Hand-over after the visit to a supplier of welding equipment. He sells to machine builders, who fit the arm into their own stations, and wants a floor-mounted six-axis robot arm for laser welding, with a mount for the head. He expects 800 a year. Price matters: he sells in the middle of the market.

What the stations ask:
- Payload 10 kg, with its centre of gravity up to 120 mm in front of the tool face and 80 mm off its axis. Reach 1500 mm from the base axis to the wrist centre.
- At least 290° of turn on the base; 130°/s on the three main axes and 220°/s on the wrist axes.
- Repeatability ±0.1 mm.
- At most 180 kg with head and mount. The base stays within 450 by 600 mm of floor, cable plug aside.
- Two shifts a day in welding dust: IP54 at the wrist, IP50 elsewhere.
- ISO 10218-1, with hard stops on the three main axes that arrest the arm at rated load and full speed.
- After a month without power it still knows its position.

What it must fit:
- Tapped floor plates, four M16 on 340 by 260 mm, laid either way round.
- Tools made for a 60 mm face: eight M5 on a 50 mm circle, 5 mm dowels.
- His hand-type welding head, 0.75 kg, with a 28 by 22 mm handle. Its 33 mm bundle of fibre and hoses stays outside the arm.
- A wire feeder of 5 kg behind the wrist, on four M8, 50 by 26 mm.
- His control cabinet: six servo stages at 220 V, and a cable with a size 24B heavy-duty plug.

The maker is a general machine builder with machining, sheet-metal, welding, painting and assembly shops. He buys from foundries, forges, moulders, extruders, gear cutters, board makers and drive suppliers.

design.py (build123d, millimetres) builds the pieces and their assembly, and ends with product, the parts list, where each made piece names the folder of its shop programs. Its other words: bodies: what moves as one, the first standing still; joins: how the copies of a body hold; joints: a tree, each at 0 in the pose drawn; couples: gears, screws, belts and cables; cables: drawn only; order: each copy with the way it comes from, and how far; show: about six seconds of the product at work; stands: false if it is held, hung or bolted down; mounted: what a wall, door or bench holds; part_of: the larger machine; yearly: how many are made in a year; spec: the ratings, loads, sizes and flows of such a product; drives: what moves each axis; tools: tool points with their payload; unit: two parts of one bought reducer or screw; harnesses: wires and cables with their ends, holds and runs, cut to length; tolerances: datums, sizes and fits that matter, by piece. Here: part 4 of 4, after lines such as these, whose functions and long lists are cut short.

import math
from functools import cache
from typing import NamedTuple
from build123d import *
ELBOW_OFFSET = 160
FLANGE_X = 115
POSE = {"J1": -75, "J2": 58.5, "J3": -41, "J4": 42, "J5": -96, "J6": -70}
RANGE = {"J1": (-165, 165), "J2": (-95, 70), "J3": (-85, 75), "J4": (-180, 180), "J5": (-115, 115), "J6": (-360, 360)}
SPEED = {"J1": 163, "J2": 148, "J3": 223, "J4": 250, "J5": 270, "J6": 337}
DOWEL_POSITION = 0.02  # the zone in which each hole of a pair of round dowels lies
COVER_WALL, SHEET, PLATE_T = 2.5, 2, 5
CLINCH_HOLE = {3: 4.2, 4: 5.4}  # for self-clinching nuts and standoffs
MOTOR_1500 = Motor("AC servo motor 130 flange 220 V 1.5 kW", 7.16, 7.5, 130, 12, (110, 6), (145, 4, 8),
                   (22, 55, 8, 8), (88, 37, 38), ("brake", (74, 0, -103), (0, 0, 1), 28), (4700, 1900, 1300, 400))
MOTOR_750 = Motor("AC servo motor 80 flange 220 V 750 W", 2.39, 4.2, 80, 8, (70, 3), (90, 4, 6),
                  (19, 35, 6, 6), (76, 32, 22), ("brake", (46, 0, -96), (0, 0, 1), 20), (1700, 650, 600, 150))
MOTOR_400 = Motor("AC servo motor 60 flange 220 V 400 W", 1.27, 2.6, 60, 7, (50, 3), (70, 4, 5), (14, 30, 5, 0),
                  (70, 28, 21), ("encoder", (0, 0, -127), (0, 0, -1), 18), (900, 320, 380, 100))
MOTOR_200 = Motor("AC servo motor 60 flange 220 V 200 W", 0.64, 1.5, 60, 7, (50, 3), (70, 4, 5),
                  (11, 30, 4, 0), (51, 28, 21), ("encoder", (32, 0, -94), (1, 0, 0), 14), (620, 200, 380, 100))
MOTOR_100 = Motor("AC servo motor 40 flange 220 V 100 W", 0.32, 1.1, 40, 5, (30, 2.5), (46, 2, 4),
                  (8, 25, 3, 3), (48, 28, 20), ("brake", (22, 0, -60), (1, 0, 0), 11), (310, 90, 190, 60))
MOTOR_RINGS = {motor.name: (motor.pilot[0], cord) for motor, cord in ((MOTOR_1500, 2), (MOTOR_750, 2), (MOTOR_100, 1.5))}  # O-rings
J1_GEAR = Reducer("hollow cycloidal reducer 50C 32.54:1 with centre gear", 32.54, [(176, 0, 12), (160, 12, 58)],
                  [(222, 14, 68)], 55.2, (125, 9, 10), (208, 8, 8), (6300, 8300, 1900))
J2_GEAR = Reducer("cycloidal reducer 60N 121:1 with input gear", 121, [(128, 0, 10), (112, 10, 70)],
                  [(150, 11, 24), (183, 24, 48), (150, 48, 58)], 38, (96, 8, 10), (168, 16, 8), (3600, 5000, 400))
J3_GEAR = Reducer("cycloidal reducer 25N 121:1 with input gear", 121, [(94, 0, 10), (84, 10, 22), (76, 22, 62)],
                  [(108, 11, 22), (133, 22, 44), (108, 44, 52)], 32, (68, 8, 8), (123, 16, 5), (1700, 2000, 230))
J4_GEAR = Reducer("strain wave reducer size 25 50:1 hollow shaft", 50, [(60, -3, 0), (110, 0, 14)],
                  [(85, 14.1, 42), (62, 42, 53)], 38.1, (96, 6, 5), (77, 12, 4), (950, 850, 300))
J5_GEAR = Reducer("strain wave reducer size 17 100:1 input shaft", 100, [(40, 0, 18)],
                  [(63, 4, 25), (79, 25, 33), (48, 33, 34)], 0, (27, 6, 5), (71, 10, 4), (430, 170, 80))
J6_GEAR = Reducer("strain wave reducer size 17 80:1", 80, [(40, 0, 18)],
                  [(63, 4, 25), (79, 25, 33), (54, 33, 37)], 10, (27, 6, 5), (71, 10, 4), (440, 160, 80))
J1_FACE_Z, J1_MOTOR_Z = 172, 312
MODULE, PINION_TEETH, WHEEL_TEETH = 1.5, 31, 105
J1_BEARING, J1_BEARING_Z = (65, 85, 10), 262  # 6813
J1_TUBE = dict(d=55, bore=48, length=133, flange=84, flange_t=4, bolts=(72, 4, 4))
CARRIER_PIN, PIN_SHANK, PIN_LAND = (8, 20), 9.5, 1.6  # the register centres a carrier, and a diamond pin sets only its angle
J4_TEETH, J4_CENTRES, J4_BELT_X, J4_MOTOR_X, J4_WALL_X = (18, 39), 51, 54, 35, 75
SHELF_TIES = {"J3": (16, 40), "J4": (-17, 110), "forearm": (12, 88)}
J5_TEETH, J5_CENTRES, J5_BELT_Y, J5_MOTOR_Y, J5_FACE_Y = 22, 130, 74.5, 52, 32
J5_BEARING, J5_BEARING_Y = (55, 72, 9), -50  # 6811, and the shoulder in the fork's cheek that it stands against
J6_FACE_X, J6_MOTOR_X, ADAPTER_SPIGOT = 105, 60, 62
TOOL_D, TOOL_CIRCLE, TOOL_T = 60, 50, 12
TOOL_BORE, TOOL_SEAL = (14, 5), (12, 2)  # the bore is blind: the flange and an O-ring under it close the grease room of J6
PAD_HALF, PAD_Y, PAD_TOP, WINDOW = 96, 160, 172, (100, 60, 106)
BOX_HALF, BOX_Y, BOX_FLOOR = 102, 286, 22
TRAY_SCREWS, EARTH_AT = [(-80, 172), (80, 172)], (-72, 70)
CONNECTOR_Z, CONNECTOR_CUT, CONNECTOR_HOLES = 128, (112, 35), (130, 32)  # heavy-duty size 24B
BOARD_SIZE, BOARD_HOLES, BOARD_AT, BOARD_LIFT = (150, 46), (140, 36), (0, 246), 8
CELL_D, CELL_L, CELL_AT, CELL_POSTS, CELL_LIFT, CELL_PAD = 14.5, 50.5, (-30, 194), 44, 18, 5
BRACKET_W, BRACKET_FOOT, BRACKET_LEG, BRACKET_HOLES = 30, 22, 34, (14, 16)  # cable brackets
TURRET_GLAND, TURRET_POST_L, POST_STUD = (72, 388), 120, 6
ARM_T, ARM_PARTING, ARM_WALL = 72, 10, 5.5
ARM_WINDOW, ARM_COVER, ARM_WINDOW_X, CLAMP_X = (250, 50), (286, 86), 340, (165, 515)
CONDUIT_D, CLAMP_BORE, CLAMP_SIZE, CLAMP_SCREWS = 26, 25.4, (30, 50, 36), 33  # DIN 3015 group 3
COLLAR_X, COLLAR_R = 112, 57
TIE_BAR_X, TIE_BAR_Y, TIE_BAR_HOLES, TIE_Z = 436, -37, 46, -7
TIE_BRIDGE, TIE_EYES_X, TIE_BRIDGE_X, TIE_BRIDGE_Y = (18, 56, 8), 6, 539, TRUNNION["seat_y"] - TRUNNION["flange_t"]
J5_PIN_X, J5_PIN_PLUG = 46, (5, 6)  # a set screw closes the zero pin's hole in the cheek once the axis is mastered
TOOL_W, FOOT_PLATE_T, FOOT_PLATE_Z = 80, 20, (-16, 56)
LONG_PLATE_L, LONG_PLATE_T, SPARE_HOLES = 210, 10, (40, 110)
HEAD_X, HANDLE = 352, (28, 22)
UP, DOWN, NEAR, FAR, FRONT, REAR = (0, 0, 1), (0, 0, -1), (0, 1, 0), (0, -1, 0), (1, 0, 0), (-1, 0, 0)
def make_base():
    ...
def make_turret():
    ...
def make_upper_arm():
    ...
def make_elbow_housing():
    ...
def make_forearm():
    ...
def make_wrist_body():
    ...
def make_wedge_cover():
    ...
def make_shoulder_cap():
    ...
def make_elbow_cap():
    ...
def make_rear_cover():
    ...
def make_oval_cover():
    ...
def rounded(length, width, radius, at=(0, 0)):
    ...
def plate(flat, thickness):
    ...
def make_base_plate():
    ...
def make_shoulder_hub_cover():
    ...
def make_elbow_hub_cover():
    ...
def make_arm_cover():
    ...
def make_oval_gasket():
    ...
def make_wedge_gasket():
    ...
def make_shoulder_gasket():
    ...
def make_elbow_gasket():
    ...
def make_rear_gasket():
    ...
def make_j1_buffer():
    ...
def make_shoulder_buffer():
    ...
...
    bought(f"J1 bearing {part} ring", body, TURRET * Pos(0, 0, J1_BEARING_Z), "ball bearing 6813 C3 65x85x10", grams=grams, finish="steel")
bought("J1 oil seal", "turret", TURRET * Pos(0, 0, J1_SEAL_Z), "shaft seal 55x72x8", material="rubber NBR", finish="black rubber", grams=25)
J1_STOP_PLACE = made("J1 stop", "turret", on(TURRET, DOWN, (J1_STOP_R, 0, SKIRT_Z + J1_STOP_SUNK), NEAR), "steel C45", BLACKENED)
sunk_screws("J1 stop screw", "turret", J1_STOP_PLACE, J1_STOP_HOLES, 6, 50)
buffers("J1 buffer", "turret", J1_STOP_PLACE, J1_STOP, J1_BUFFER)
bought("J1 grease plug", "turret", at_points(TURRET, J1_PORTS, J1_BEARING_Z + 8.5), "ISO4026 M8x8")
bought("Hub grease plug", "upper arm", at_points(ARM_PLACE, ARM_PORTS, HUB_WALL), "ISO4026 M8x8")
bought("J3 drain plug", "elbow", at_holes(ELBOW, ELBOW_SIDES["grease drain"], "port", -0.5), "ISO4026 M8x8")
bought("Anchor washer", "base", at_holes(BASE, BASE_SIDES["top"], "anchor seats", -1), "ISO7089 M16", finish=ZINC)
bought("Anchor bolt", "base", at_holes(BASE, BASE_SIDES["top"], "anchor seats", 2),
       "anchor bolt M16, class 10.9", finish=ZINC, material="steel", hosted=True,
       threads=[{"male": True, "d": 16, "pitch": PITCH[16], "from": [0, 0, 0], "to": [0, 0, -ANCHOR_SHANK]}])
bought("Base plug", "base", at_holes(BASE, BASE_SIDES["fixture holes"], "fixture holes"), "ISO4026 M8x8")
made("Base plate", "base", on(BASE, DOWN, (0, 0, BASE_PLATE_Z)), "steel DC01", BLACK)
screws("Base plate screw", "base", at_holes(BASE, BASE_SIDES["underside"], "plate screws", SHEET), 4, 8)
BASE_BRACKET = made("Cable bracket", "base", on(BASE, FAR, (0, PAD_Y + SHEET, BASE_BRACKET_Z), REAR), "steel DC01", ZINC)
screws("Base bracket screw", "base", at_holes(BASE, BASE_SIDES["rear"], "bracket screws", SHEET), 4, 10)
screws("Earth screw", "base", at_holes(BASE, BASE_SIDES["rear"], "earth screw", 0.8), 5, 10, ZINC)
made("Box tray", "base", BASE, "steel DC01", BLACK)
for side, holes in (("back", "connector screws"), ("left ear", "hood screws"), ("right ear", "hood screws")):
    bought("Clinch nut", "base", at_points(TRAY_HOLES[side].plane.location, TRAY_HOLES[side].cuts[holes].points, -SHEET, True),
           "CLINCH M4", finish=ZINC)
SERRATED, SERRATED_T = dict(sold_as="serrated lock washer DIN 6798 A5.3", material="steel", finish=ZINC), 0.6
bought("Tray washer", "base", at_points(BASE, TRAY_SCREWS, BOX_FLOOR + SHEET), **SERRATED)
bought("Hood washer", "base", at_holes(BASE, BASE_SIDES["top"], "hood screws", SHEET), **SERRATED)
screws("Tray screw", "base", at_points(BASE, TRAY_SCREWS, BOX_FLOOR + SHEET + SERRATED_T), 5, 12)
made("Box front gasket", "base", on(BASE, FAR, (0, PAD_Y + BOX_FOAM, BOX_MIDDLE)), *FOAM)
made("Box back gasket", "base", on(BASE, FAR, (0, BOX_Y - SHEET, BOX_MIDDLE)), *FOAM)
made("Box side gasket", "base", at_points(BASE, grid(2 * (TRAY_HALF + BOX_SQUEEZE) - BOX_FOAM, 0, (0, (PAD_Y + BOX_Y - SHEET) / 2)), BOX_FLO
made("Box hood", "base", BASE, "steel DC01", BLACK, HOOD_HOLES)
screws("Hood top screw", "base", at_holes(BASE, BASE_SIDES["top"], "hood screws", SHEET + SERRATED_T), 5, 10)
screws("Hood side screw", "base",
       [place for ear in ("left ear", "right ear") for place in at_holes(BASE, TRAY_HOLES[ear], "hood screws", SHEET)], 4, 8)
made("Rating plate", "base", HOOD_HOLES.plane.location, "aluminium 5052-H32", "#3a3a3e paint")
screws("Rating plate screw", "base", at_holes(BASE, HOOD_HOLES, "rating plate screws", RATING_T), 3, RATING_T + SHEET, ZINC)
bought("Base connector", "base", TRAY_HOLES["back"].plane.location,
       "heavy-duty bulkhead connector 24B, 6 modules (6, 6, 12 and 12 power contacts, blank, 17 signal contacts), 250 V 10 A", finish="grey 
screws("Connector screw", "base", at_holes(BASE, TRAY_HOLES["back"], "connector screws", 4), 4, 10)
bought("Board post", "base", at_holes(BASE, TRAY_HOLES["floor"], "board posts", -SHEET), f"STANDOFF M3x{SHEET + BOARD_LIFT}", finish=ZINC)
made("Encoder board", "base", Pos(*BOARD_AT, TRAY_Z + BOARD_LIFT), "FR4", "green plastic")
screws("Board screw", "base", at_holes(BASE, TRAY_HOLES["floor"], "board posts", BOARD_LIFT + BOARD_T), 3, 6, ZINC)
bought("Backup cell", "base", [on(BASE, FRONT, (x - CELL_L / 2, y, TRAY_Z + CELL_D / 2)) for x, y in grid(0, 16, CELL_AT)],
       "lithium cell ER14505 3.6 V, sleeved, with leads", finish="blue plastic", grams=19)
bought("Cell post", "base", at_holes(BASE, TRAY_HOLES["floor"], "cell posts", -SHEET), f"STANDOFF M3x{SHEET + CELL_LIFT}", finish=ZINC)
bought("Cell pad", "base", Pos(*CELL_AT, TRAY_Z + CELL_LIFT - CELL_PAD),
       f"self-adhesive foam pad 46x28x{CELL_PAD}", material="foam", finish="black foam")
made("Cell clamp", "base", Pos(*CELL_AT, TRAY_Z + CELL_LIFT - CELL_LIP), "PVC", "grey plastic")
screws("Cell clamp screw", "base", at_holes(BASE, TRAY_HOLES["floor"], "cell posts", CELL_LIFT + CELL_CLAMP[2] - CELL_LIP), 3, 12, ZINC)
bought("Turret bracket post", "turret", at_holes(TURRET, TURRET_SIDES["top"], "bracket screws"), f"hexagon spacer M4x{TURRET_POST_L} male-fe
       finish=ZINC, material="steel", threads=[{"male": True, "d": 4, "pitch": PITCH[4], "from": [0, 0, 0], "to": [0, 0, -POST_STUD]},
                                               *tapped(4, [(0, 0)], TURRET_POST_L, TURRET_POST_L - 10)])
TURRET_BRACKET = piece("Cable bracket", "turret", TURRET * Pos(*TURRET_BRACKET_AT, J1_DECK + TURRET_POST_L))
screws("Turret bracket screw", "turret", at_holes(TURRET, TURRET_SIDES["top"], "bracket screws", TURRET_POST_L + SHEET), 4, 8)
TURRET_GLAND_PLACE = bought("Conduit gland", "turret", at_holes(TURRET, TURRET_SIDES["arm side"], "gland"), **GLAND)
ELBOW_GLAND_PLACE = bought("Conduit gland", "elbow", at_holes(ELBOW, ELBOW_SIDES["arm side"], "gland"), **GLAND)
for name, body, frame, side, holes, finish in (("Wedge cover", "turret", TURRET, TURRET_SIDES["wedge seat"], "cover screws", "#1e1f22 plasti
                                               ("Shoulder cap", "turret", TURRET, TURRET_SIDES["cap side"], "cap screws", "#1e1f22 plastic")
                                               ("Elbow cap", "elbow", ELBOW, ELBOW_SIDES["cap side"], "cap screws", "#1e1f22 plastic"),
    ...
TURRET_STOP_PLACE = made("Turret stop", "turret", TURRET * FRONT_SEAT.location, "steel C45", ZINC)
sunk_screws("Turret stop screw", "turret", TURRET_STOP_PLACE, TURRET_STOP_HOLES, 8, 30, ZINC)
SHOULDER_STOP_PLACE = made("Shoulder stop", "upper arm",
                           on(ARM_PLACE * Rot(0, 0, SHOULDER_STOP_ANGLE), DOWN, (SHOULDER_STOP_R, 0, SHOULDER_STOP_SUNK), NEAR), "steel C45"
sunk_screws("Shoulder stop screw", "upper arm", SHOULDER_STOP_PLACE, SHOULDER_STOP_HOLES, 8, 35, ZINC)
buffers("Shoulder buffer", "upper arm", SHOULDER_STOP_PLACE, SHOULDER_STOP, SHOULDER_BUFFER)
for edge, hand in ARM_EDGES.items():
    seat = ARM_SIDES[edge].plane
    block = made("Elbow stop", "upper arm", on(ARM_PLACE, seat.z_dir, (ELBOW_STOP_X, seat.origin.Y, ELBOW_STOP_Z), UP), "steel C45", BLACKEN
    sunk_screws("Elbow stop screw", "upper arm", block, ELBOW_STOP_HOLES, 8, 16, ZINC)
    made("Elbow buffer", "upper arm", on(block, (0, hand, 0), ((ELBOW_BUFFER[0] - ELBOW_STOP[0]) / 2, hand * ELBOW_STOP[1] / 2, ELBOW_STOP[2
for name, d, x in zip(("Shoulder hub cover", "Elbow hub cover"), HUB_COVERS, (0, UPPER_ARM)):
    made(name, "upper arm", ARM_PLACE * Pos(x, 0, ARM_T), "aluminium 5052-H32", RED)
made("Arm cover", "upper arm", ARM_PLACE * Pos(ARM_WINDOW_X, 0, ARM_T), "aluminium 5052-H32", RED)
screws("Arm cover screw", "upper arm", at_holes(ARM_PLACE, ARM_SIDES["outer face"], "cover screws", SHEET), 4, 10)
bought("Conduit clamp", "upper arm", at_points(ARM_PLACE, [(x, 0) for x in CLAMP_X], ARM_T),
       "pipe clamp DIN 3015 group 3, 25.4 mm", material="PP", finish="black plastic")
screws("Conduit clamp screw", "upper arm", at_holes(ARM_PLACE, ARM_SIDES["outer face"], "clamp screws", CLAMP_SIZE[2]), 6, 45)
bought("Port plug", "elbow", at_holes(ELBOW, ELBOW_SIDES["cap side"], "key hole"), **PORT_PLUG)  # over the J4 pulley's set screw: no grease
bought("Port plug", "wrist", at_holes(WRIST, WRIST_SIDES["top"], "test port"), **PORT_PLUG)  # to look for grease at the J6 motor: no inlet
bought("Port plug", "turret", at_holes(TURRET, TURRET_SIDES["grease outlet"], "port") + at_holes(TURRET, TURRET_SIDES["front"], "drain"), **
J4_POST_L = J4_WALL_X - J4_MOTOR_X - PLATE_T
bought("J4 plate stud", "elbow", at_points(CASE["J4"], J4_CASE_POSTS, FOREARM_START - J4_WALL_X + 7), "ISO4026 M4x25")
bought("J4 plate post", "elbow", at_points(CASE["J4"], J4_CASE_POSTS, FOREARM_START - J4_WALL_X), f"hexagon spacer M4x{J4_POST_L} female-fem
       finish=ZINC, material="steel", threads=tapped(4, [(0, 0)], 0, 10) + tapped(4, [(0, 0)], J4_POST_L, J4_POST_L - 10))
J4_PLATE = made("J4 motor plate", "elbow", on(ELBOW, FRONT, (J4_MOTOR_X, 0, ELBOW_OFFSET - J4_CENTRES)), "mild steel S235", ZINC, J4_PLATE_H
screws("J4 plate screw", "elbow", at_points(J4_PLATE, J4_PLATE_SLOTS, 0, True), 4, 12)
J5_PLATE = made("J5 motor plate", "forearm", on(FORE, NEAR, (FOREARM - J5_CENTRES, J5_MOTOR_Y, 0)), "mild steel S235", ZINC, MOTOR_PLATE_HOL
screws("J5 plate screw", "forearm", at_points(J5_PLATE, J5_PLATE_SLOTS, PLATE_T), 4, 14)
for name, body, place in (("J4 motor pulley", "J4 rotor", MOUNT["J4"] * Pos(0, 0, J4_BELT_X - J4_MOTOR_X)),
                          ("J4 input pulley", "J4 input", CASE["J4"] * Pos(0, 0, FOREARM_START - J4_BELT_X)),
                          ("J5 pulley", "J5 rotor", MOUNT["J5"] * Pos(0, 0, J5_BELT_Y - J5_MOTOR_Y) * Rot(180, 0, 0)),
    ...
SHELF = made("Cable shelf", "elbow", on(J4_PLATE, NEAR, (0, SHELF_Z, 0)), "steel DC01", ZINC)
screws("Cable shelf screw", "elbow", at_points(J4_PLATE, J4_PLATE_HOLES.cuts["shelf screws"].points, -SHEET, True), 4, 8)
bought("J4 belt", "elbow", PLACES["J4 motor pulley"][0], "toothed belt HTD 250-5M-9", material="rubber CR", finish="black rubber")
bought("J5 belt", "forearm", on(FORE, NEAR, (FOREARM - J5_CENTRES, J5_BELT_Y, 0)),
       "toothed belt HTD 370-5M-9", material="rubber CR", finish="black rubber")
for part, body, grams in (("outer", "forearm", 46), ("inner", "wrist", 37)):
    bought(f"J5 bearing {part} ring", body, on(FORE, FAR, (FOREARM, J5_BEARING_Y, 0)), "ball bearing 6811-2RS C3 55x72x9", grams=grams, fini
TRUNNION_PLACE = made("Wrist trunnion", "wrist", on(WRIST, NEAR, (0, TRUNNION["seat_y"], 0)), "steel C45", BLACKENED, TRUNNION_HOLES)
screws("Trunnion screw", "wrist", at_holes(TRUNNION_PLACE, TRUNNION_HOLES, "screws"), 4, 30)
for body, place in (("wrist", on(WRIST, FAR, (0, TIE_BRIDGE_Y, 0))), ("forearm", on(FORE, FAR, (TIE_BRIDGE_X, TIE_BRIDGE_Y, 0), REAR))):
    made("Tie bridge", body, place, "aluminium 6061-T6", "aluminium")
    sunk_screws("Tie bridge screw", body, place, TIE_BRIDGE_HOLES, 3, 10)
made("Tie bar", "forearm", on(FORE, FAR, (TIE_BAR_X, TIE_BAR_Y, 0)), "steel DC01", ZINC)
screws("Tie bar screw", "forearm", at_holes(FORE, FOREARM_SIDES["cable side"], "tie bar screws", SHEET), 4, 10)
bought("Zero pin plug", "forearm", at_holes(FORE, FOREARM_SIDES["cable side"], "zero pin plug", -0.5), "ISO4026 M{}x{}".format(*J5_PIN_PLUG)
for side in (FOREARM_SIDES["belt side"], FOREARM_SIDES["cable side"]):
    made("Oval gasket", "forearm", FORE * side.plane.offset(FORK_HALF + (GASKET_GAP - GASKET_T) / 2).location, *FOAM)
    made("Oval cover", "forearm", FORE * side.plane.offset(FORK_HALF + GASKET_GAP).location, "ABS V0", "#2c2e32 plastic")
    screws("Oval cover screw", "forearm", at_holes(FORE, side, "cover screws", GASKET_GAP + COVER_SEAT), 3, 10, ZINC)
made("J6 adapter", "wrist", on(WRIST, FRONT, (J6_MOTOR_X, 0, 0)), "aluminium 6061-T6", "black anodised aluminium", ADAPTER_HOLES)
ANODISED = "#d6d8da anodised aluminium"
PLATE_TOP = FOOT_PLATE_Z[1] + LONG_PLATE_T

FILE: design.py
bought("Tool dowel", "tool", at_points(FLANGE, TOOL_DOWELS[::2], TOOL_T - 5.5), "ISO2338 5x14")
FOOT_PLACE = made("Bracket foot", "tool", on(TOOL, FRONT, (FLANGE_X, 0, -FOOT_AXIS[0]), UP),
                  "aluminium 6061-T6", ANODISED, *FOOT_PLATE_SIDES.values())
screws("Bracket foot screw", "tool", at_holes(FOOT_PLACE, FOOT_PLATE_SIDES["top"], "flange screws"), 5, 30)
PLATE_PLACE = made("Bracket plate", "tool", TOOL * Pos(FLANGE_X + LONG_PLATE_L / 2, 0, FOOT_PLATE_Z[1]),
                   "aluminium 6061-T6", ANODISED, LONG_PLATE_HOLES)
screws("Bracket plate screw", "tool", at_holes(PLATE_PLACE, LONG_PLATE_HOLES, "screws", -5.5), 5, 16)
made("Head holder", "tool", TOOL * Pos(*HOLDER_AT, PLATE_TOP), "aluminium 6061-T6", ANODISED, HOLDER_HOLES)
screws("Head holder screw", "tool", at_points(PLATE_PLACE, LONG_PLATE_HOLES.cuts["holder screws"].points, 0, True), 5, 18, ZINC)
HEAD = bought("Laser head", "tool", TOOL * Pos(HEAD_X, 0, PLATE_TOP - HANDLE[1] / 2), "fibre laser wobble welding head", finish=SILVER, grams=750)
CLAMP_PLACE = made("Head clamp", "tool", TOOL * Pos(HEAD_X, CLAMP_Y, PLATE_TOP - HEAD_CLAMP[2] - 0.5), "aluminium 6061-T6", ANODISED)
screws("Head clamp screw", "tool", at_points(CLAMP_PLACE, CLAMP_HOLES, 0, True), 5, 40, ZINC)


def placed(name, shape=None):
    shape = shape or make_cap_screw(*SCREWS[name])
    return [place * shape for place in PLACES[name]]


if __name__ == "__main__":
    assembly = Compound(children=[
        *placed("Base", make_base()),  # Base
        *placed("Turret", make_turret()),  # Turret
        *placed("Upper arm", make_upper_arm()),  # Upper arm
        *placed("Elbow housing", make_elbow_housing()),  # Elbow housing
        *placed("Forearm", make_forearm()),  # Forearm
        *placed("Wrist body", make_wrist_body()),  # Wrist body
        *placed("Tool flange", make_tool_flange()),  # Tool flange
        *placed("J6 output seal", make_o_ring(*TOOL_SEAL)),  # J6 output seal
        *placed("J1 motor stator", make_stator(MOTOR_1500)),  # J1 motor stator
        *placed("J1 motor rotor", make_rotor(MOTOR_1500)),  # J1 motor rotor
        *placed("J1 motor brake", make_brake(MOTOR_1500)),  # J1 motor brake
        *placed("J1 motor encoder", make_encoder(MOTOR_1500)),  # J1 motor encoder
        *placed("J1 reducer case", make_reducer_case(J1_GEAR)),  # J1 reducer case
        *placed("J1 reducer output", make_reducer_output(J1_GEAR)),  # J1 reducer output
        *placed("J1 reducer input", make_centre_gear()),  # J1 reducer input
        *placed("J1 motor screw"),  # J1 motor screw
        *placed("J1 case screw"),  # J1 case screw
        *placed("J1 output screw"),  # J1 output screw
        *placed("J1 motor seal", make_o_ring(*MOTOR_RINGS[MOTOR_1500.name])),  # J1 motor seal
        *placed("J1 case seal", make_o_ring(GEAR_RINGS[J1_GEAR.name][1])),  # J1 case seal
        *placed("J1 output seal", make_o_ring(GEAR_RINGS[J1_GEAR.name][0])),  # J1 output seal
        *placed("Carrier dowel", make_diamond_pin(*CARRIER_PIN)),  # Carrier dowel
        *placed("J2 motor stator", make_stator(MOTOR_1500)),  # J2 motor stator
        *placed("J2 motor rotor", make_rotor(MOTOR_1500)),  # J2 motor rotor
        *placed("J2 motor brake", make_brake(MOTOR_1500)),  # J2 motor brake
        *placed("J2 motor encoder", make_encoder(MOTOR_1500)),  # J2 motor encoder
        *placed("J2 reducer case", make_reducer_case(J2_GEAR)),  # J2 reducer case
        *placed("J2 reducer output", make_reducer_output(J2_GEAR)),  # J2 reducer output
        *placed("J2 reducer input", make_reducer_input(J2_GEAR, MOTOR_1500, MOTOR_GAP["J2"])),  # J2 reducer input
        *placed("J2 motor screw"),  # J2 motor screw
        *placed("J2 case screw"),  # J2 case screw
        *placed("J2 output screw"),  # J2 output screw
        *placed("J2 shaft screw"),  # J2 shaft screw
        *placed("J2 motor seal", make_o_ring(*MOTOR_RINGS[MOTOR_1500.name])),  # J2 motor seal
        *placed("J2 case seal", make_o_ring(GEAR_RINGS[J2_GEAR.name][1])),  # J2 case seal
        *placed("J2 output seal", make_o_ring(GEAR_RINGS[J2_GEAR.name][0])),  # J2 output seal
        *placed("J3 motor stator", make_stator(MOTOR_750)),  # J3 motor stator
        *placed("J3 motor rotor", make_rotor(MOTOR_750)),  # J3 motor rotor
        *placed("J3 motor brake", make_brake(MOTOR_750)),  # J3 motor brake
        *placed("J3 motor encoder", make_encoder(MOTOR_750)),  # J3 motor encoder
        *placed("J3 reducer case", make_reducer_case(J3_GEAR)),  # J3 reducer case
        *placed("J3 reducer output", make_reducer_output(J3_GEAR)),  # J3 reducer output
        *placed("J3 reducer input", make_reducer_input(J3_GEAR, MOTOR_750, MOTOR_GAP["J3"])),  # J3 reducer input
        *placed("J3 motor screw"),  # J3 motor screw
        *placed("J3 case screw"),  # J3 case screw
        *placed("J3 output screw"),  # J3 output screw
        *placed("J3 shaft screw"),  # J3 shaft screw
        *placed("J3 motor seal", make_o_ring(*MOTOR_RINGS[MOTOR_750.name])),  # J3 motor seal
        *placed("J3 case seal", make_o_ring(GEAR_RINGS[J3_GEAR.name][1])),  # J3 case seal
        *placed("J3 output seal", make_o_ring(GEAR_RINGS[J3_GEAR.name][0])),  # J3 output seal
        *placed("J4 motor stator", make_stator(MOTOR_400)),  # J4 motor stator
        *placed("J4 motor rotor", make_rotor(MOTOR_400)),  # J4 motor rotor
        *placed("J4 motor brake", make_brake(MOTOR_400)),  # J4 motor brake
        *placed("J4 motor encoder", make_encoder(MOTOR_400)),  # J4 motor encoder
        *placed("J4 reducer case", make_reducer_case(J4_GEAR)),  # J4 reducer case
        *placed("J4 reducer output", make_reducer_output(J4_GEAR)),  # J4 reducer output
        *placed("J4 reducer input", make_j4_input()),  # J4 reducer input
        *placed("J4 motor screw"),  # J4 motor screw
        *placed("J4 case screw"),  # J4 case screw
        *placed("J4 output screw"),  # J4 output screw
        *placed("J5 motor stator", make_stator(MOTOR_200)),  # J5 motor stator
        *placed("J5 motor rotor", make_rotor(MOTOR_200)),  # J5 motor rotor
        *placed("J5 motor brake", make_brake(MOTOR_200)),  # J5 motor brake
        *placed("J5 motor encoder", make_encoder(MOTOR_200)),  # J5 motor encoder
        *placed("J5 reducer case", make_reducer_case(J5_GEAR)),  # J5 reducer case
        *placed("J5 reducer output", make_reducer_output(J5_GEAR)),  # J5 reducer output
        *placed("J5 reducer input", make_j5_input()),  # J5 reducer input
        *placed("J5 motor screw"),  # J5 motor screw
        *placed("J5 case screw"),  # J5 case screw
        *placed("J5 output screw"),  # J5 output screw
        *placed("J6 motor stator", make_stator(MOTOR_100)),  # J6 motor stator
        *placed("J6 motor rotor", make_rotor(MOTOR_100)),  # J6 motor rotor
        *placed("J6 motor brake", make_brake(MOTOR_100)),  # J6 motor brake
        *placed("J6 motor encoder", make_encoder(MOTOR_100)),  # J6 motor encoder
        *placed("J6 reducer case", make_reducer_case(J6_GEAR)),  # J6 reducer case
        *placed("J6 reducer output", make_reducer_output(J6_GEAR)),  # J6 reducer output
        *placed("J6 reducer input", make_reducer_input(J6_GEAR, MOTOR_100, MOTOR_GAP["J6"])),  # J6 reducer input
        *placed("J6 motor screw"),  # J6 motor screw
        *placed("J6 case screw"),  # J6 case screw
        *placed("J6 output screw"),  # J6 output screw
        *placed("J6 shaft screw"),  # J6 shaft screw
        *placed("J6 motor seal", make_o_ring(*MOTOR_RINGS[MOTOR_100.name])),  # J6 motor seal
        *placed("J6 case seal", make_o_ring(GEAR_RINGS[J6_GEAR.name][1])),  # J6 case seal
        *placed("J1 pinion", make_j1_pinion()),  # J1 pinion
        *placed("Pinion washer", make_ring(9, 28, 3)),  # Pinion washer
        *placed("J1 shaft screw"),  # J1 shaft screw
        *placed("J1 cable tube", make_j1_cable_tube()),  # J1 cable tube
        *placed("J1 tube screw"),  # J1 tube screw
        *placed("J4 cable tube", make_j4_cable_tube()),  # J4 cable tube
        *placed("J4 tube screw"),  # J4 tube screw
        *placed("J1 tube seal", make_o_ring(J1_TUBE["d"])),  # J1 tube seal
        *placed("J1 bearing outer ring", make_bearing_ring(J1_BEARING, outer=True)),  # J1 bearing outer ring
        *placed("J1 bearing inner ring", make_bearing_ring(J1_BEARING, outer=False)),  # J1 bearing inner ring
        *placed("J1 oil seal", make_oil_seal()),  # J1 oil seal
        *placed("J1 stop", make_j1_stop()),  # J1 stop
        *placed("J1 buffer", make_j1_buffer()),  # J1 buffer
        *placed("J1 stop screw"),  # J1 stop screw
        *placed("J1 grease plug", make_set_screw(8, 8)),  # J1 grease plug
        *placed("Hub grease plug", make_set_screw(8, 8)),  # Hub grease plug
        *placed("J3 drain plug", make_set_screw(8, 8)),  # J3 drain plug
        *placed("Anchor washer", make_ring(17, 30, 3)),  # Anchor washer
        *placed("Anchor bolt", make_anchor_bolt()),  # Anchor bolt
        *placed("Base plug", make_set_screw(8, 8)),  # Base plug
        *placed("Base plate", make_base_plate()),  # Base plate
        *placed("Base plate screw"),  # Base plate screw
        *placed("Cable bracket", make_cable_bracket()),  # Cable bracket
        *placed("Base bracket screw"),  # Base bracket screw
        *placed("Earth screw"),  # Earth screw
        *placed("Box tray", make_box_tray()),  # Box tray
        *placed("Clinch nut", make_clinch_nut()),  # Clinch nut
        *placed("Tray washer", make_ring(5.3, 10, SERRATED_T)),  # Tray washer
        *placed("Hood washer", make_ring(5.3, 10, SERRATED_T)),  # Hood washer
        *placed("Tray screw"),  # Tray screw
        *placed("Box front gasket", make_box_front_gasket()),  # Box front gasket
        *placed("Box back gasket", make_box_back_gasket()),  # Box back gasket
        *placed("Box side gasket", make_box_side_gasket()),  # Box side gasket
        *placed("Box hood", make_box_hood()),  # Box hood
        *placed("Hood top screw"),  # Hood top screw
        *placed("Hood side screw"),  # Hood side screw
        *placed("Rating plate", make_rating_plate()),  # Rating plate
        *placed("Rating plate screw"),  # Rating plate screw
        *placed("Base connector", make_base_connector()),  # Base connector
        *placed("Connector screw"),  # Connector screw
        *placed("Board post", make_ring(3, CLINCH_HOLE[3], SHEET + BOARD_LIFT)),  # Board post
        *placed("Encoder board", make_encoder_board()),  # Encoder board
        *placed("Board screw"),  # Board screw
        *placed("Backup cell", make_cell()),  # Backup cell
        *placed("Cell post", make_ring(3, CLINCH_HOLE[3], SHEET + CELL_LIFT)),  # Cell post
        *placed("Cell pad", plate(rounded(46, 28, 1), CELL_PAD)),  # Cell pad
        *placed("Cell clamp", make_cell_clamp()),  # Cell clamp
        *placed("Cell clamp screw"),  # Cell clamp screw
        *placed("Turret bracket post", make_post(4, TURRET_POST_L, POST_STUD)),  # Turret bracket post
        *placed("Turret bracket screw"),  # Turret bracket screw
        *placed("Conduit gland", make_conduit_gland()),  # Conduit gland
        *placed("Wedge gasket", make_wedge_gasket()),  # Wedge gasket
        *placed("Shoulder gasket", make_shoulder_gasket()),  # Shoulder gasket
        *placed("Elbow gasket", make_elbow_gasket()),  # Elbow gasket
        *placed("Rear gasket", make_rear_gasket()),  # Rear gasket
        *placed("Wedge cover", make_wedge_cover()),  # Wedge cover
        *placed("Wedge cover screw"),  # Wedge cover screw
        *placed("Shoulder cap", make_shoulder_cap()),  # Shoulder cap
        *placed("Shoulder cap screw"),  # Shoulder cap screw
        *placed("Elbow cap", make_elbow_cap()),  # Elbow cap
        *placed("Elbow cap screw"),  # Elbow cap screw
        *placed("Rear cover", make_rear_cover()),  # Rear cover
        *placed("Rear cover screw"),  # Rear cover screw
        *placed("Shoulder stop", make_shoulder_stop()),  # Shoulder stop
        *placed("Shoulder stop screw"),  # Shoulder stop screw
        *placed("Shoulder buffer", make_shoulder_buffer()),  # Shoulder buffer
        *placed("Turret stop", make_turret_stop()),  # Turret stop
        *placed("Turret stop screw"),  # Turret stop screw
        *placed("Elbow stop", make_elbow_stop()),  # Elbow stop
        *placed("Elbow stop screw"),  # Elbow stop screw
        *placed("Elbow buffer", make_elbow_buffer()),  # Elbow buffer
        *placed("Shoulder hub cover", make_shoulder_hub_cover()),  # Shoulder hub cover
        *placed("Elbow hub cover", make_elbow_hub_cover()),  # Elbow hub cover
        *placed("Arm cover", make_arm_cover()),  # Arm cover
        *placed("Arm cover screw"),  # Arm cover screw
        *placed("Conduit clamp", make_conduit_clamp()),  # Conduit clamp
        *placed("Conduit clamp screw"),  # Conduit clamp screw
        *placed("Port plug", make_port_plug()),  # Port plug
        *placed("J4 plate stud", make_set_screw(4, 25)),  # J4 plate stud
        *placed("J4 plate post", make_post(4, J4_POST_L)),  # J4 plate post
        *placed("J4 motor plate", make_j4_motor_plate()),  # J4 motor plate
        *placed("J4 plate screw"),  # J4 plate screw
        *placed("J5 motor plate", make_j5_motor_plate()),  # J5 motor plate
        *placed("J5 plate screw"),  # J5 plate screw
        *placed("J4 motor pulley", make_j4_motor_pulley()),  # J4 motor pulley
        *placed("Pulley set screw", make_set_screw(3, 6)),  # Pulley set screw
        *placed("J4 input pulley", make_j4_input_pulley()),  # J4 input pulley
        *placed("J5 pulley", make_j5_pulley()),  # J5 pulley
        *placed("Cable shelf", make_cable_shelf()),  # Cable shelf
        *placed("Cable shelf screw"),  # Cable shelf screw
        *placed("J4 belt", make_belt(J4_TEETH, J4_CENTRES)),  # J4 belt
        *placed("J5 belt", make_belt((J5_TEETH, J5_TEETH), J5_CENTRES)),  # J5 belt
        *placed("J5 bearing outer ring", make_bearing_ring(J5_BEARING, outer=True)),  # J5 bearing outer ring
        *placed("J5 bearing inner ring", make_bearing_ring(J5_BEARING, outer=False)),  # J5 bearing inner ring
        *placed("Wrist trunnion", make_wrist_trunnion()),  # Wrist trunnion
        *placed("Trunnion screw"),  # Trunnion screw
        *placed("Tie bar", make_tie_bar()),  # Tie bar
        *placed("Tie bar screw"),  # Tie bar screw
        *placed("Tie bridge", make_tie_bridge()),  # Tie bridge
        *placed("Tie bridge screw"),  # Tie bridge screw
        *placed("Zero pin plug", make_set_screw(*J5_PIN_PLUG)),  # Zero pin plug
        *placed("Oval gasket", make_oval_gasket()),  # Oval gasket
        *placed("Oval cover", make_oval_cover()),  # Oval cover
        *placed("Oval cover screw"),  # Oval cover screw
        *placed("J6 adapter", make_j6_adapter()),  # J6 adapter
        *placed("Tool dowel", make_dowel(5, 14)),  # Tool dowel
        *placed("Bracket foot", make_bracket_foot()),  # Bracket foot
        *placed("Bracket foot screw"),  # Bracket foot screw
        *placed("Bracket plate", make_bracket_plate()),  # Bracket plate
        *placed("Bracket plate screw"),  # Bracket plate screw
        *placed("Head holder", make_head_holder()),  # Head holder
        *placed("Head holder screw"),  # Head holder screw
        *placed("Laser head", make_laser_head()),  # Laser head
        *placed("Head clamp", make_head_clamp()),  # Head clamp
        *placed("Head clamp screw"),  # Head clamp screw
    ])


# ================================================================ order of assembly
# Screws go in with medium thread locker and plugs with thread sealant; those of the ABS covers have a dry locking patch.
def point(frame, *at):
    return [round(v, 3) for v in (frame * Pos(*at)).position]


def way(frame, direction=UP):
    return [round(v, 6) for v in (frame * Pos(*direction)).position - frame.position]


def copies(*names):
    """All copies of these pieces; a name with its number stands for that copy."""
    return [copy for name in names for copy in ([f"{name}-{n + 1}" for n in range(len(PLACES[name]))] if name in PLACES else [name])]


def place_of(copy):
    name, _, n = copy.rpartition("-")
    return PLACES[name][int(n) - 1]


def put(*names, side=UP, travel=300):
    """One step, in which the copies come from that side of the first one's own frame."""
    return [{"put": copies(*names), "from": way(place_of(copies(*names)[0]), side), "travel": travel}]


def fit(*names, side=UP, travel=80):
    """Piece after piece, each along its own axis; copies that come from the same way share a step."""
    steps = []
    for name in names:
        ways = {}
        for copy in copies(name):
            ways.setdefault(tuple(round(v, 3) + 0 for v in way(place_of(copy))), []).append(copy)
        steps += [step for same in ways.values() for step in put(*same, side=side, travel=SCREWS[name][1] + 5 if name in SCREWS else travel)]
    return steps


def lead(name, frame, *moves, **more):
    """One step, with the moves in that frame that would take the copies out again."""
    vectors = [[round(v, 4) for v in way(frame, move)] for move in moves]
    route = {"path": vectors} if len(moves) > 1 else {"from": list(Vector(vectors[0]).normalized()), "travel": Vector(moves[0]).length}
    return [{"put": copies(name), **route, **more}]

def from_around(name, lift, through=0):
    """Each copy of a pattern comes in from the side, or through a bore of that length in the middle, and then down on to its seat."""
    middle = sum((place.position for place in PLACES[name]), Vector()) / len(PLACES[name])
    steps = []
    for copy, place in zip(copies(name), PLACES[name]):
        outward = place.position - middle
        onward = [tuple(-outward), way(place, (0, 0, through))] if through else [tuple(outward * 2)]
        steps += lead(copy, BASE, way(place, (0, 0, lift)), *onward)
    return steps


def unit(name, steps, frame, *moves, **more):
    """A group that is built on the bench."""
    return [{"group": name, "steps": steps}, *lead(f"@{name}", frame, *moves, **more)]


def motor_of(axis):
    return [f"{axis} motor {part}" for part in ("stator", "rotor", "brake", "encoder")]


def reducer_of(axis):
    return [f"{axis} reducer {part}" for part in ("case", "output", "input")]


def bearing_of(axis):
    return [f"{axis} bearing {part} ring" for part in ("outer", "inner")]


def cycloidal_drive(axis):
    """The reducer, with its O-ring in the groove, and the motor, with the input gear screwed on, go into their housing from its two ends."""
    case, output, gear = reducer_of(axis)
    return [*unit(f"{axis} reducer", [*put(case, output), *put(f"{axis} case seal")], CASE[axis], (0, 0, -300)), *fit(f"{axis} case screw"),
            *unit(f"{axis} drive", [*put(*motor_of(axis)), *put(f"{axis} motor seal"), *put(gear, side=DOWN), *fit(f"{axis} shaft screw")],
                  MOUNT[axis], (0, 0, -300)), *fit(f"{axis} motor screw"), *fit(f"{axis} output seal", side=DOWN)]


def belt_drive(axis, pulley, set_screw, side):
    return [*put(f"{axis} motor plate"), *put(*motor_of(axis), side=DOWN),
            *fit(f"{axis} motor screw"), *put(pulley, side=side), *fit(set_screw, travel=20)]


TURRET_STEPS = [*put("Turret"), *put("J1 oil seal", side=DOWN),
                *unit("J1 reducer", [*put(*reducer_of("J1")), *put(*bearing_of("J1")), *put("J1 case seal")], BASE, (0, 0, -300)),
                *fit("J1 case screw", "J1 stop", "J1 stop screw", "J1 buffer", "J1 grease plug", "Port plug-3", "Port plug-4"),
                *put("J1 output seal", side=DOWN), *fit("Turret bracket post", "Cable bracket-2", travel=300),
                *fit("Turret bracket screw", "Conduit gland-1", "Turret stop", "Turret stop screw")]
J1_MOTOR_STEPS = [*put(*motor_of("J1")), *put("J1 motor seal"), *put("J1 pinion", side=DOWN),
                  *put("Pinion washer", side=DOWN), *fit("J1 shaft screw")]
# The J4 belt is hung on the input pulley first; the motor's pulley is swung into it slack, and the plate is then drawn down in its slots.
BY_REAR = ELBOW, (-300, 0, 0)
ELBOW_STEPS = [*put("Elbow housing"), *cycloidal_drive("J3"), *put(*reducer_of("J4"), side=DOWN), *lead("J4 case screw", *BY_REAR),
               *lead("J4 plate stud", *BY_REAR), *lead("J4 plate post", *BY_REAR),
               *lead("J4 input pulley", *BY_REAR), *fit("Pulley set screw-2"), *lead("J4 belt", *BY_REAR),
               *unit("J4 drive", belt_drive("J4", "J4 motor pulley", "Pulley set screw-1", UP), ELBOW, (-75, 0, -10), (-200, 0, 185),
                     turn={"at": point(ELBOW, J4_BELT_X, 0, ELBOW_OFFSET + 36), "axis": way(ELBOW, NEAR), "angle": 35}),
               *lead("J4 plate screw", *BY_REAR), *lead("Cable shelf", *BY_REAR), *lead("Cable shelf screw", *BY_REAR),
               *put("J4 cable tube", side=DOWN), *fit("J4 tube screw", "Port plug-1", "J3 drain plug", "Conduit gland-2")]
J6_STEPS = [*put("J6 adapter"), *put("J6 motor seal", side=DOWN), *put(*motor_of("J6"), side=DOWN), *fit("J6 motor screw"),
            *put("J6 case seal", side=DOWN), *put(*reducer_of("J6"), side=DOWN), *fit("J6 shaft screw")]
FOREARM_STEPS = [*put("Forearm"), *put(*bearing_of("J5")), *unit("wrist", [*put("Wrist body"), *fit("Port plug-2")], FORE, (150, 0, 0)),
                 *put(*reducer_of("J5")), *fit("J5 case screw"), *put("J5 output screw"),
                 *put("Wrist trunnion", side=DOWN), *fit("Trunnion screw"),
                 *unit("J6 drive", J6_STEPS, WRIST, (160, 0, 0)),
                 *fit("J6 case screw"), *unit("flange", [*put("Tool flange"), *put("J6 output seal", side=DOWN)], FLANGE, (0, 0, 80)),
                 *fit("J6 output screw", "J5 pulley-2", "Pulley set screw-4"),
                 *unit("J5 drive", belt_drive("J5", "J5 pulley-1", "Pulley set screw-3", DOWN), FORE, (0, 160, 0)),
                 *fit("J5 plate screw"), {"put": ["J5 belt-1"], "in_place": "wound"},
                 *fit("Tie bar", "Tie bar screw", "Tie bridge", "Tie bridge screw", "Zero pin plug")]
ORDER = [*put("Base"), *fit("Base plug"), *put("Carrier dowel-1"), *unit("turret", TURRET_STEPS, BASE, (0, 0, 200)),
         *fit("J1 output screw"), *put("J1 tube seal", side=DOWN), *put("J1 cable tube", side=DOWN), *fit("J1 tube screw"),
         *unit("J1 drive", J1_MOTOR_STEPS, BASE, (0, 0, 360)), *fit("J1 motor screw"), *cycloidal_drive("J2"), *put("Carrier dowel-2", side=DOWN),
         *unit("upper arm", [*put("Upper arm"), *fit("Shoulder stop", "Shoulder stop screw", "Shoulder buffer")], ARM_PLACE, (0, 0, 120)),
         *fit("J2 output screw"),
         *put("Carrier dowel-3"), *unit("elbow", ELBOW_STEPS, ELBOW, (0, 120, 0)),
         *fit("J3 output screw", "Elbow stop", "Elbow stop screw", "Elbow buffer", travel=20), *unit("forearm", FOREARM_STEPS, FORE, (100, 0, 0)),
         *from_around("J4 output screw", 30),
         *fit("Hub grease plug", "Shoulder hub cover", "Elbow hub cover", "Arm cover", "Arm cover screw"),
         *put("Cable bracket-1", side=DOWN), *fit("Base bracket screw", "Earth screw"),
         *unit("box", [*put("Box tray"), *fit("Clinch nut", travel=20), *fit("Board post", "Cell post", side=DOWN)], BASE, (0, 300, 0)),
         *put("Tray washer", travel=200), *put("Tray screw", travel=200), *fit("Base connector", "Connector screw"),
         *lead("Box front gasket", BASE, (0, 0, 10), (0, 30, 0), (-300, 0, 0)), *lead("Box back gasket", BASE, (0, 0, 200)), *fit("Box side gasket"),
         *fit("Encoder board", "Board screw", travel=50), *put("Backup cell", side=NEAR, travel=160),
         *fit("Cell pad"), *lead("Cell clamp", BASE, (0, 0, 18), (-300, 0, 0)), *fit("Cell clamp screw", "Conduit clamp", "Conduit clamp screw"),
         *lead("Box hood", BASE, (0, 0, 20), (0, 300, 0)), *fit("Hood washer", travel=20),
         *fit("Hood top screw", "Hood side screw", "Rating plate", "Rating plate screw", "Base plate", "Base plate screw"),
         *fit("Wedge gasket", "Shoulder gasket", "Elbow gasket", "Rear gasket", "Wedge cover", travel=160),
         *lead("Wedge cover screw", TURRET, (-90, 0, 90), (0, 400, 0)),
         *[step for cover in ("Shoulder cap", "Elbow cap", "Rear cover") for step in fit(cover, f"{cover} screw", travel=160)],
         *fit("Oval gasket", "Oval cover", "Oval cover screw"), *from_around("Anchor washer", 10), *from_around("Anchor bolt", 60),
         *fit("Tool dowel", "Bracket foot", "Bracket foot screw", "Bracket plate", "Bracket plate screw",
              "Head holder", "Head holder screw"), *fit("Laser head", "Head clamp", side=DOWN), *fit("Head clamp screw")]


# ================================================================ wiring
# All rails come from the control cabinet, which is left out, through the base's connector.
#   Motors: 220 V three-phase from the cabinet's six servo stages; 7.5, 7.5, 4.2, 2.6, 1.5 and 1.1 A, and three times that for seconds.
#   Brakes: 24 V, 2.9 A in all, from six brake relays; springs close them when the current is off.
#   Encoders: 5 V, 0.6 A and six RS-485 pairs through the last module to the encoder board, which adds 3.6 V from the two cells.
#   Screens: the sixth conductor of each encoder cable is the drain wire of its braid. The board's posts bond the screens to the box.
#   The cabinet holds the mains breaker and the 24 V fuses; the board fuses the 5 V and the cells.
#   Earth goes to the base's own screw, and with each motor's leads to the link that carries the motor, in 0.85 mm2 or more.
#   The upper arm has no electric part, and the leads pass it doubly insulated, in a plastic conduit.
#   The stop buttons on cabinet and pendant open the mains contactor of the servo stages, and the brake relays.
# The three harnesses part at plug pairs under the rear cover and under an oval cover.
# Where they twist, along J1 and J4, the wires lie loose; the ties on both sides of a joint are closed at the middle of its range.
# Axis: power plug, size of the phase wires, size of the earth wire, the brake's amps, where its contacts stand in the base's connector.
MOTOR_LEADS = {"J1": ("Mini-Fit 2x3", "AWG16", "AWG16", 0.8, MODULE_X[0]), "J2": ("Mini-Fit 2x3", "AWG16", "AWG16", 0.8, MODULE_X[1]),
               "J3": ("Micro-Fit 2x3", "AWG20", "AWG18", 0.45, MODULE_X[2] - 3), "J4": ("Micro-Fit 2x3", "AWG22", "AWG18", 0.3, MODULE_X[2] + 3),
               "J5": ("Micro-Fit 2x3", "AWG24", "AWG18", 0.3, MODULE_X[3] - 3), "J6": ("Micro-Fit 2x3", "AWG24", "AWG18", 0.25, MODULE_X[3] + 3)}
ENCODER_COLOURS = ("red", "black", "blue", "violet", "brown", "grey")


def hold(frame, at, along, **by):
    return {**by, "at": point(frame, *at), "along": way(frame, along)}


def led(frame, *points):
    return [point(frame, *at) for at in points]


def module(x, pitch):
    return {"on": "Base connector-1", "by": "ferrule", "at": [x, BOX_Y - INSERT_DEPTH, CONNECTOR_Z], "out": FAR, "row": UP, "pitch": pitch}


def plugs_of(axis):
    """Each plug's job, its side and its kind."""
    return ("power", 1, MOTOR_LEADS[axis][0]), ("encoder", -1, "Nano-Fit 2x3")


def on_motor(axis, hand=0):
    part, (x, y, z), out, spacing = DRIVES[axis][0].socket
    return {"on": f"{axis} motor {part}-1", "at": point(MOUNT[axis], x, y + hand * spacing / 2, z),
            "out": way(MOUNT[axis], out), "row": way(MOUNT[axis], NEAR)}


def motor_ends(axis):
    return {f"{axis} {job}": {**on_motor(axis, hand), "by": plug, "keyed": "numbered sleeve"} for job, hand, plug in plugs_of(axis)}


def inline_ends(axis, body, place, out, mates):
    """One half of each of an axis's two plug pairs, which lie side by side along the y of that place."""
    return {f"{axis} {job} {body}": {"by": plug, "body": body, "at": point(place, 0, 8 * hand, 0), "out": way(place, out), "row": way(place, NEAR),
                                     "mates": f"{mates}.{axis} {job} {body}", "keyed": "numbered sleeve"} for job, hand, plug in plugs_of(axis)}


def board_socket(reference):
    return {"board": "Encoder board-1", "ref": reference, "keyed": "numbered sleeve"}


def motor_wires(axis, start, end):
    (_, size, earth, brake, _), amps = MOTOR_LEADS[axis], DRIVES[axis][0].amps
    wires = [(f"{axis}_U", f"{size} red", amps), (f"{axis}_V", f"{size} white", amps),
             (f"{axis}_W", f"{size} black", amps), ("PE", f"{earth} green-yellow", 0),
             (f"{axis}_BRAKE", "AWG24 orange", brake), (f"{axis}_BRAKE_0V", "AWG24 blue", brake)]
    return [[net, f"{axis} {start}.{pin}", f"{axis} {end}.{pin}", f"{wire} PTFE flex", load] for pin, (net, wire, load) in enumerate(wires, 1)]


def encoder_cores(axis):
    return [[net, str(pin), str(pin), colour, 0.1] for pin, (net, colour) in enumerate(zip(BOARD_SOCKETS[axis][1], ENCODER_COLOURS), 1)]


def encoder_cable(axis, start, end):
    return {"kind": "6x0.14 screened twisted-pair thin-wall robot cable", "d": 4, "from": f"{axis} {start}", "to": f"{axis} {end}",
            "cores": encoder_cores(axis)}


def to_motor(axis, start, lengths, *points, pair=""):
    """The two runs to a motor's plugs, or to their plug pairs on that body."""
    power, encoder = ([start, length, *points, f"{axis} {job} {pair}".strip()] for job, length in zip(("power", "encoder"), lengths))
    return [{"via": power, "cover": "braid"} if points else power, encoder]


def shelf_tie(name, along, lift=4):
    return hold(SHELF, (*SHELF_TIES[name], SHEET + lift), along, tie="Cable shelf-1")


CLAMP_Z = ARM_T + CLAMP_SIZE[2] / 2
ELBOW_PAIRS, FORK_PAIRS = {"J5": ELBOW * Pos(-110, 24, 158), "J6": ELBOW * Pos(-114, 20, 170)}, on(FORE, FAR, (488, -59, 1))
ARM_HARNESS = {
    "name": "Arm", "after": "Cell clamp screw-1",
    "ends": {**{f"{axis} module": module(MOTOR_LEADS[axis][4], 4) for axis in POSE}, **{f"{axis} board": board_socket(axis) for axis in POSE},
             **motor_ends("J1"), **motor_ends("J2"), **motor_ends("J3"), **motor_ends("J4"),
             **inline_ends("J5", "elbow", ELBOW_PAIRS["J5"], REAR, "Forearm"), **inline_ends("J6", "elbow", ELBOW_PAIRS["J6"], REAR, "Forearm")},
    "holds": {"base": hold(BASE_BRACKET, (0, -9, BRACKET_LEG - 8), UP, tie="Cable bracket-1"),
              "turret": hold(TURRET_BRACKET, (0, -11, BRACKET_LEG - 8), UP, tie="Cable bracket-2"),
              "turret gland": hold(TURRET_GLAND_PLACE, (0, 0, 6), UP, by="Conduit gland-1"),
              "lower clamp": hold(ARM_PLACE, (CLAMP_X[0], 0, CLAMP_Z), FRONT, by="Conduit clamp-1", after="Conduit clamp screw-1"),
              "upper clamp": hold(ARM_PLACE, (CLAMP_X[1], 0, CLAMP_Z), FRONT, by="Conduit clamp-2", after="Conduit clamp screw-3"),
              "elbow gland": hold(ELBOW_GLAND_PLACE, (0, 0, 6), DOWN, by="Conduit gland-2"),
              "J3 tie": shelf_tie("J3", FRONT), "J4 tie": shelf_tie("J4", NEAR, 6)},
    "runs": [*([f"{axis} module", length, "base"] for axis, length in zip(POSE, (158, 153, 150, 150, 150, 150))),
             *([f"{axis} board", length, "base"] for axis, length in zip(POSE, (150, 140, 135, 135, 140, 150))),
             ["base", 560, *led(BASE, (0, 100, 76), (0, 62, 34), (0, 22, 30), (0, 0, 70), (0, 0, 170), (0, 0, 285)), "turret"],
             *to_motor("J1", "turret", (240, 245), *led(TURRET, (0, 0, 462), (14, -30, 440), (20, -25, 385), (0, -10, 358))),
             *to_motor("J2", "turret", (280, 280), *led(TURRET, (25, 25, 462), (55, 30, 425), (90, 35, 382), (140, 52, 398))),
             {"via": ["turret", 240, *led(TURRET, (10, 18, 468), (42, 14, 474), (64, 2, 435), (71, -22, 394)), "turret gland"], "cover": "braid"},
             {"via": ["turret gland", 490, *led(TURRET, (95, -175, 392), (170, -225, 425), (195, -200, 490), (135, -180, 530)),
                      "lower clamp", 352, "upper clamp",
                      450, *led(ELBOW, (75, -178, -50), (125, -178, 30), (108, -172, 98), (35, -160, 142)), "elbow gland"], "cover": "conduit 19"},
             {"via": ["elbow gland", 98, "J3 tie"], "cover": "braid"},
             *to_motor("J3", "J3 tie", (156, 156), *led(ELBOW, (-4, 40, 138), (-3, 44, 110), (-2, 40, 72), (0, 53, 51))),
             {"via": ["elbow gland", 88, *led(ELBOW, (-42, -28, 158)), "J4 tie"], "cover": "braid"},
             *to_motor("J4", "J4 tie", (150, 150), *led(ELBOW, (-120, -12, 150), (-145, -4, 130))),
             *to_motor("J5", "J4 tie", (175, 170), *led(ELBOW, (-125, -34, 156), (-156, -8, 158), (-138, 20, 158)), pair="elbow"),
             *to_motor("J6", "J4 tie", (175, 175), *led(ELBOW, (-125, -36, 164), (-155, -12, 170), (-138, 16, 171)), pair="elbow")],
    "wires": [wire for axis in POSE for wire in motor_wires(axis, "module", "power elbow" if axis in ELBOW_PAIRS else "power")],
    "cables": [encoder_cable(axis, "board", "encoder elbow" if axis in ELBOW_PAIRS else "encoder") for axis in POSE],
}
FOREARM_HARNESS = {
    "name": "Forearm", "after": "J4 output screw-6",
    "ends": {**inline_ends("J5", "elbow", ELBOW_PAIRS["J5"], FRONT, "Arm"), **inline_ends("J6", "elbow", ELBOW_PAIRS["J6"], FRONT, "Arm"),
             **motor_ends("J5"), **inline_ends("J6", "forearm", FORK_PAIRS, REAR, "Wrist")},
    "holds": {"shelf": shelf_tie("forearm", NEAR, 5), "fork": hold(FORE, (TIE_BAR_X, TIE_BAR_Y - SHEET - 4.5, TIE_Z), FRONT, tie="Tie bar-1")},
    "runs": [*to_motor("J5", "shelf", (58, 53), pair="elbow"), *to_motor("J6", "shelf", (66, 63), pair="elbow"),
             ["shelf", 510, *led(ELBOW, (-5, 2, 159), (40, 0, ELBOW_OFFSET), (125, 0, ELBOW_OFFSET)), *led(FORE, (320, -8, 0), (400, -37, -4)), "fork"],
             *to_motor("J5", "fork", (35, 30)), *to_motor("J6", "fork", (55, 50), pair="forearm")],
    "wires": motor_wires("J5", "power elbow", "power") + motor_wires("J6", "power elbow", "power forearm"),
    "cables": [encoder_cable("J5", "encoder elbow", "encoder"), encoder_cable("J6", "encoder elbow", "encoder forearm")],
}
# The J6 motor comes with flying leads, those of its encoder twisted in pairs.
# They turn with the trunnion as far as its tie bridge, and cross J5 by bending in the plane of the cheek.
WRIST_HARNESS = {
    "name": "Wrist", "after": "J4 output screw-6",
    "ends": {"J6 leads": {**on_motor("J6"), "by": "lead", "pitch": 1.4}, **inline_ends("J6", "forearm", FORK_PAIRS, FRONT, "Forearm")},
    "holds": {name: hold(place, (TIE_EYES_X, 0, TIE_BRIDGE[2] + 2.5), FRONT, tie=copy)
              for name, place, copy in zip(("trunnion", "cheek"), PLACES["Tie bridge"], copies("Tie bridge"))},
    "runs": [["J6 leads", 68, *led(WRIST, (9, -50, 0), (16, -68, 0)), "trunnion"],
             ["trunnion", 127, *led(FORE, (631, -76, 15), (608, -76, 24), (575, -76, 11)), "cheek"],
             *to_motor("J6", "cheek", (46, 49), pair="forearm")],
    "wires": [*motor_wires("J6", "power forearm", "leads"),
              *([net, f"J6 encoder forearm.{pin}", f"J6 leads.{6 + int(pin)}", f"AWG26 {colour} PTFE flex", amps]
                for net, pin, _, colour, amps in encoder_cores("J6"))],
}
# Six twisted pairs in a tinned copper braid, whose drain wire is SCREEN.
DATA_PINS = {net: str(pin) for pin, net in enumerate(BOARD_SOCKETS["J7"][1], 1)}
DATA_LEAD = {"name": "Data", "after": "Cell clamp screw-1", "ends": {"board": board_socket("J7"), "module": module(MODULE_X[5], 2.1)},
             "runs": [{"via": ["board", 100, "module"], "cover": "grey braid"}],
             "wires": [[net, f"board.{DATA_PINS[net]}", f"module.{DATA_PINS[net]}", f"AWG26 {colour}", amps]
                       for net, colour, amps in (("+5V_IN", "red", 0.6), ("GND", "black", 0.6), ("SCREEN", "grey", 0))],
             "cables": [{"kind": "2x0.14 twisted pair", "d": 2.2, "from": "board", "to": "module",
                         "cores": [[net, DATA_PINS[net], DATA_PINS[net], colour, amps] for net, _, _, colour, amps in encoder_cores(axis)[2:4]]}
                        for axis in POSE]}
CELL_LEADS = [{"name": f"Cell {n}", "after": "Cell clamp screw-1", "runs": [["cell", length, "board"]],
               "ends": {"cell": {"on": f"Backup cell-{n}", "by": "lead", "at": point(PLACES["Backup cell"][n - 1], 0, -4, 0),
                                 "out": REAR, "row": NEAR, "pitch": 1.6}, "board": board_socket(socket)},
               "wires": [[net, f"cell.{pin}", f"board.{pin}", f"AWG26 {colour}", 0.001]
                         for pin, (net, colour) in enumerate(zip(BOARD_SOCKETS[socket][1], ENCODER_COLOURS), 1)]}
              for n, socket, length in ((1, "J8", 105), (2, "J9", 70))]
EARTH_BOND = {"name": "Earth", "after": "Cell clamp screw-1", "runs": [["frame", 140, "stud"]],
              "wires": [["PE", "frame.1", "stud.1", "2.5 mm2 green-yellow"]],
              "ends": {"frame": module(MODULE_X[0] - 13, 4),
                       "stud": {"on": "Earth screw-1", "by": "ring M5", "at": [EARTH_AT[0], PAD_Y, EARTH_AT[1]], "out": UP, "row": NEAR}}}
# The head comes with its own sleeved bundle of fibre, gas and water hoses and control lead, which hangs free and lies loose on the floor
# as far as the laser source. It is drawn as one cable that is fast to the base and ends behind it
LASER_BUNDLE = {"d": 33, "finish": "black fabric", "through": [
    ["tool", point(HEAD, -2, HANDLE_END + 4, -2), way(HEAD, (0.25, -1, -0.2))],
    ["tool", [-305, -340, 890], [-0.42, 0, -0.9]], ["base", [-230, -285, 193], [0.52, 0.22, -0.82]],
    ["base", [-95, -255, 60], [0.86, 0, -0.5]], ["base", [50, -260, 17], [1, 0.1, 0]],
    ["base", [160, -190, 37], [0.6, 0.8, 0]], ["base", [238, -40, 17], [0.33, 0.94, 0]],
    ["base", [315, 300, 17], [0.18, 1, 0]]]}

# ================================================================ the product
# Axis: the link that it stands on, the link that it moves, its frame and its direction there.
AXES = {"J1": ("base", "turret", TURRET * Pos(0, 0, J1_FACE_Z + 35), UP),
        "J2": ("turret", "upper arm", ARM * Pos(0, -50, 0), FAR), "J3": ("upper arm", "elbow", ELBOW * Pos(0, -55, 0), FAR),
        "J4": ("elbow", "forearm", FORE * Pos(COLLAR_X, 0, 0), FRONT), "J5": ("forearm", "wrist", WRIST, FAR),
        "J6": ("wrist", "tool", TOOL * Pos(J6_FACE_X - 10, 0, 0), FRONT)}
FIRST_STAGE = {"J1": WHEEL_TEETH / PINION_TEETH, "J4": J4_TEETH[1] / J4_TEETH[0], "J5": 1}
# Rated and peak N m: the reducer's own ratings, or the motor's torque through the gearing where that is less.
TORQUE = {"J1": (490, 1225), "J2": (600, 1500), "J3": (230, 612), "J4": (51, 127), "J5": (31, 70), "J6": (18, 54)}
WELD = [((-30, -30, -7, 30, -30, -53), 1.4, False), ((-28, -38, -4, 34, -25, -57), 0.4, False),
        ((-16, -31, -16, 30, -16, -43), 0.7, True), ((-3, -28, -21, 8, -12, -10), 0.7, True),
        ((11, -29, -19, -23, -14, 32), 0.7, True), ((23, -34, -10, -34, -21, 52), 0.7, True),
        ((25, -26, -13, -28, -26, 47), 0.4, False), (POSE.values(), 1.5, False)]


def dowelled(side, *datums):
    """The tolerances of a piece whose dowel holes meet those of another."""
    holes = side.cuts["dowel holes"]
    return {"general": "ISO 2768-mK", "datums": datums,
            "features": [{"at": point(side.plane.location, x, y, -holes.depth / 2), "d": holes.d, "size": "H7", "position": DOWEL_POSITION}
                         for x, y in holes.points]}


product = {
    "name": "Six-axis laser welding robot arm, 10 kg, 1500 mm",
    "yearly": 800,
    "pieces": PIECES,
    "bodies": BODIES,
    "joins": [["J1 bearing inner ring-1", "J1 reducer input-1", "press"], ["J1 oil seal-1", "Turret-1", "press"],
              ["J5 bearing outer ring-1", "Forearm-1", "press"], ["Cell pad-1", "Cell clamp-1", "glue"],
              *[[f"{name} buffer-{n}", f"{name} stop-{n if name == 'Elbow' else 1}", "glue"] for name in ("J1", "Shoulder", "Elbow") for n in (1, 2)],
              *[[pin, link, "press"] for pin, link in zip(copies("Carrier dowel"), copies("Base", "Upper arm", "Upper arm"))],
              ["Box front gasket-1", "Base-1", "glue"], *[[foam, "Box tray-1", "glue"] for foam in copies("Box back gasket", "Box side gasket")],
              *[[insert, "Box tray-1", "press"] for insert in copies("Clinch nut", "Board post", "Cell post")]],
    "joints": [
        *[{"name": axis, "type": "hinge", "on": parent, "moves": child, "at": point(frame),
           "axis": way(frame, direction), "range": [end - POSE[axis] for end in RANGE[axis]]}
          for axis, (parent, child, frame, direction) in AXES.items()],
        *[{"name": f"{axis} input", "type": "hinge", "on": DRIVES[axis][2], "moves": f"{axis} input",
           "at": point(CASE[axis], 0, 0, 30), "axis": way(CASE[axis])} for axis in FIRST_STAGE],
        *[{"name": f"{axis} rotor", "type": "hinge", "on": DRIVES[axis][2], "moves": f"{axis} rotor",
           "at": point(MOUNT[axis]), "axis": way(CASE[axis])} for axis in AXES]],

    "couples": [
        *[{"follows": f"{axis} input" if axis in FIRST_STAGE else f"{axis} rotor",
           "drive": axis, "ratio": DRIVES[axis][1].ratio * (-1 if axis in ("J1", "J2") else 1),
           "between": [f"{axis} reducer input-1", f"{axis} reducer output-1"], "unit": True} for axis in AXES],
        {"follows": "J1 rotor", "drive": "J1 input", "ratio": -FIRST_STAGE["J1"], "between": ["J1 pinion-1", "J1 reducer input-1"]},
        {"follows": "J4 rotor", "drive": "J4 input", "between": ["J4 motor pulley-1", "J4 input pulley-1"], "belt": "J4 belt-1"},
        {"follows": "J5 rotor", "drive": "J5 input", "between": ["J5 pulley-1", "J5 pulley-2"], "belt": "J5 belt-1"}],
    "drives": [{"joint": axis, "by": [f"{axis} motor stator-1", f"{axis} motor rotor-1"], "rated": TORQUE[axis][0],
                "peak": TORQUE[axis][1], "speed": SPEED[axis], "brake": True} for axis in AXES],
    "tools": [{"on": "Tool flange-1", "at": point(TOOL, FLANGE_X, 0, 0), "payload_kg": 10}],
    "tolerances": {"Tool flange": dowelled(TOOL_HOLES, (TOOL_REGISTER_R - 2, 0, TOOL_RECESS), (TOOL_REGISTER_R, 0, TOOL_RECESS / 2)),
                   "Bracket foot": dowelled(FOOT_PLATE_SIDES["underside"], (0, 0, 0), (FOOT_AXIS[0], TOOL_CIRCLE / 2, 1))},
    "stands": False,
    "mounted": ["Base-1"],
    # The arm is a product of its own, and only the threads that take its four anchor bolts belong to the site
    "part_of": "welding station with a tapped floor plate",
    "order": ORDER,
    "harnesses": [ARM_HARNESS, FOREARM_HARNESS, WRIST_HARNESS, DATA_LEAD, *CELL_LEADS, EARTH_BOND],
    "cables": [LASER_BUNDLE],
    "show": [{"move": {axis: angle - POSE[axis] for axis, angle in zip(AXES, angles)}, "seconds": seconds, "steady": welding}
             for angles, seconds, welding in WELD],
    "spec": {"grams": 152000, "volts": 220, "mates": [["Tool flange-1", f"PCD {TOOL_CIRCLE}"]]},
}
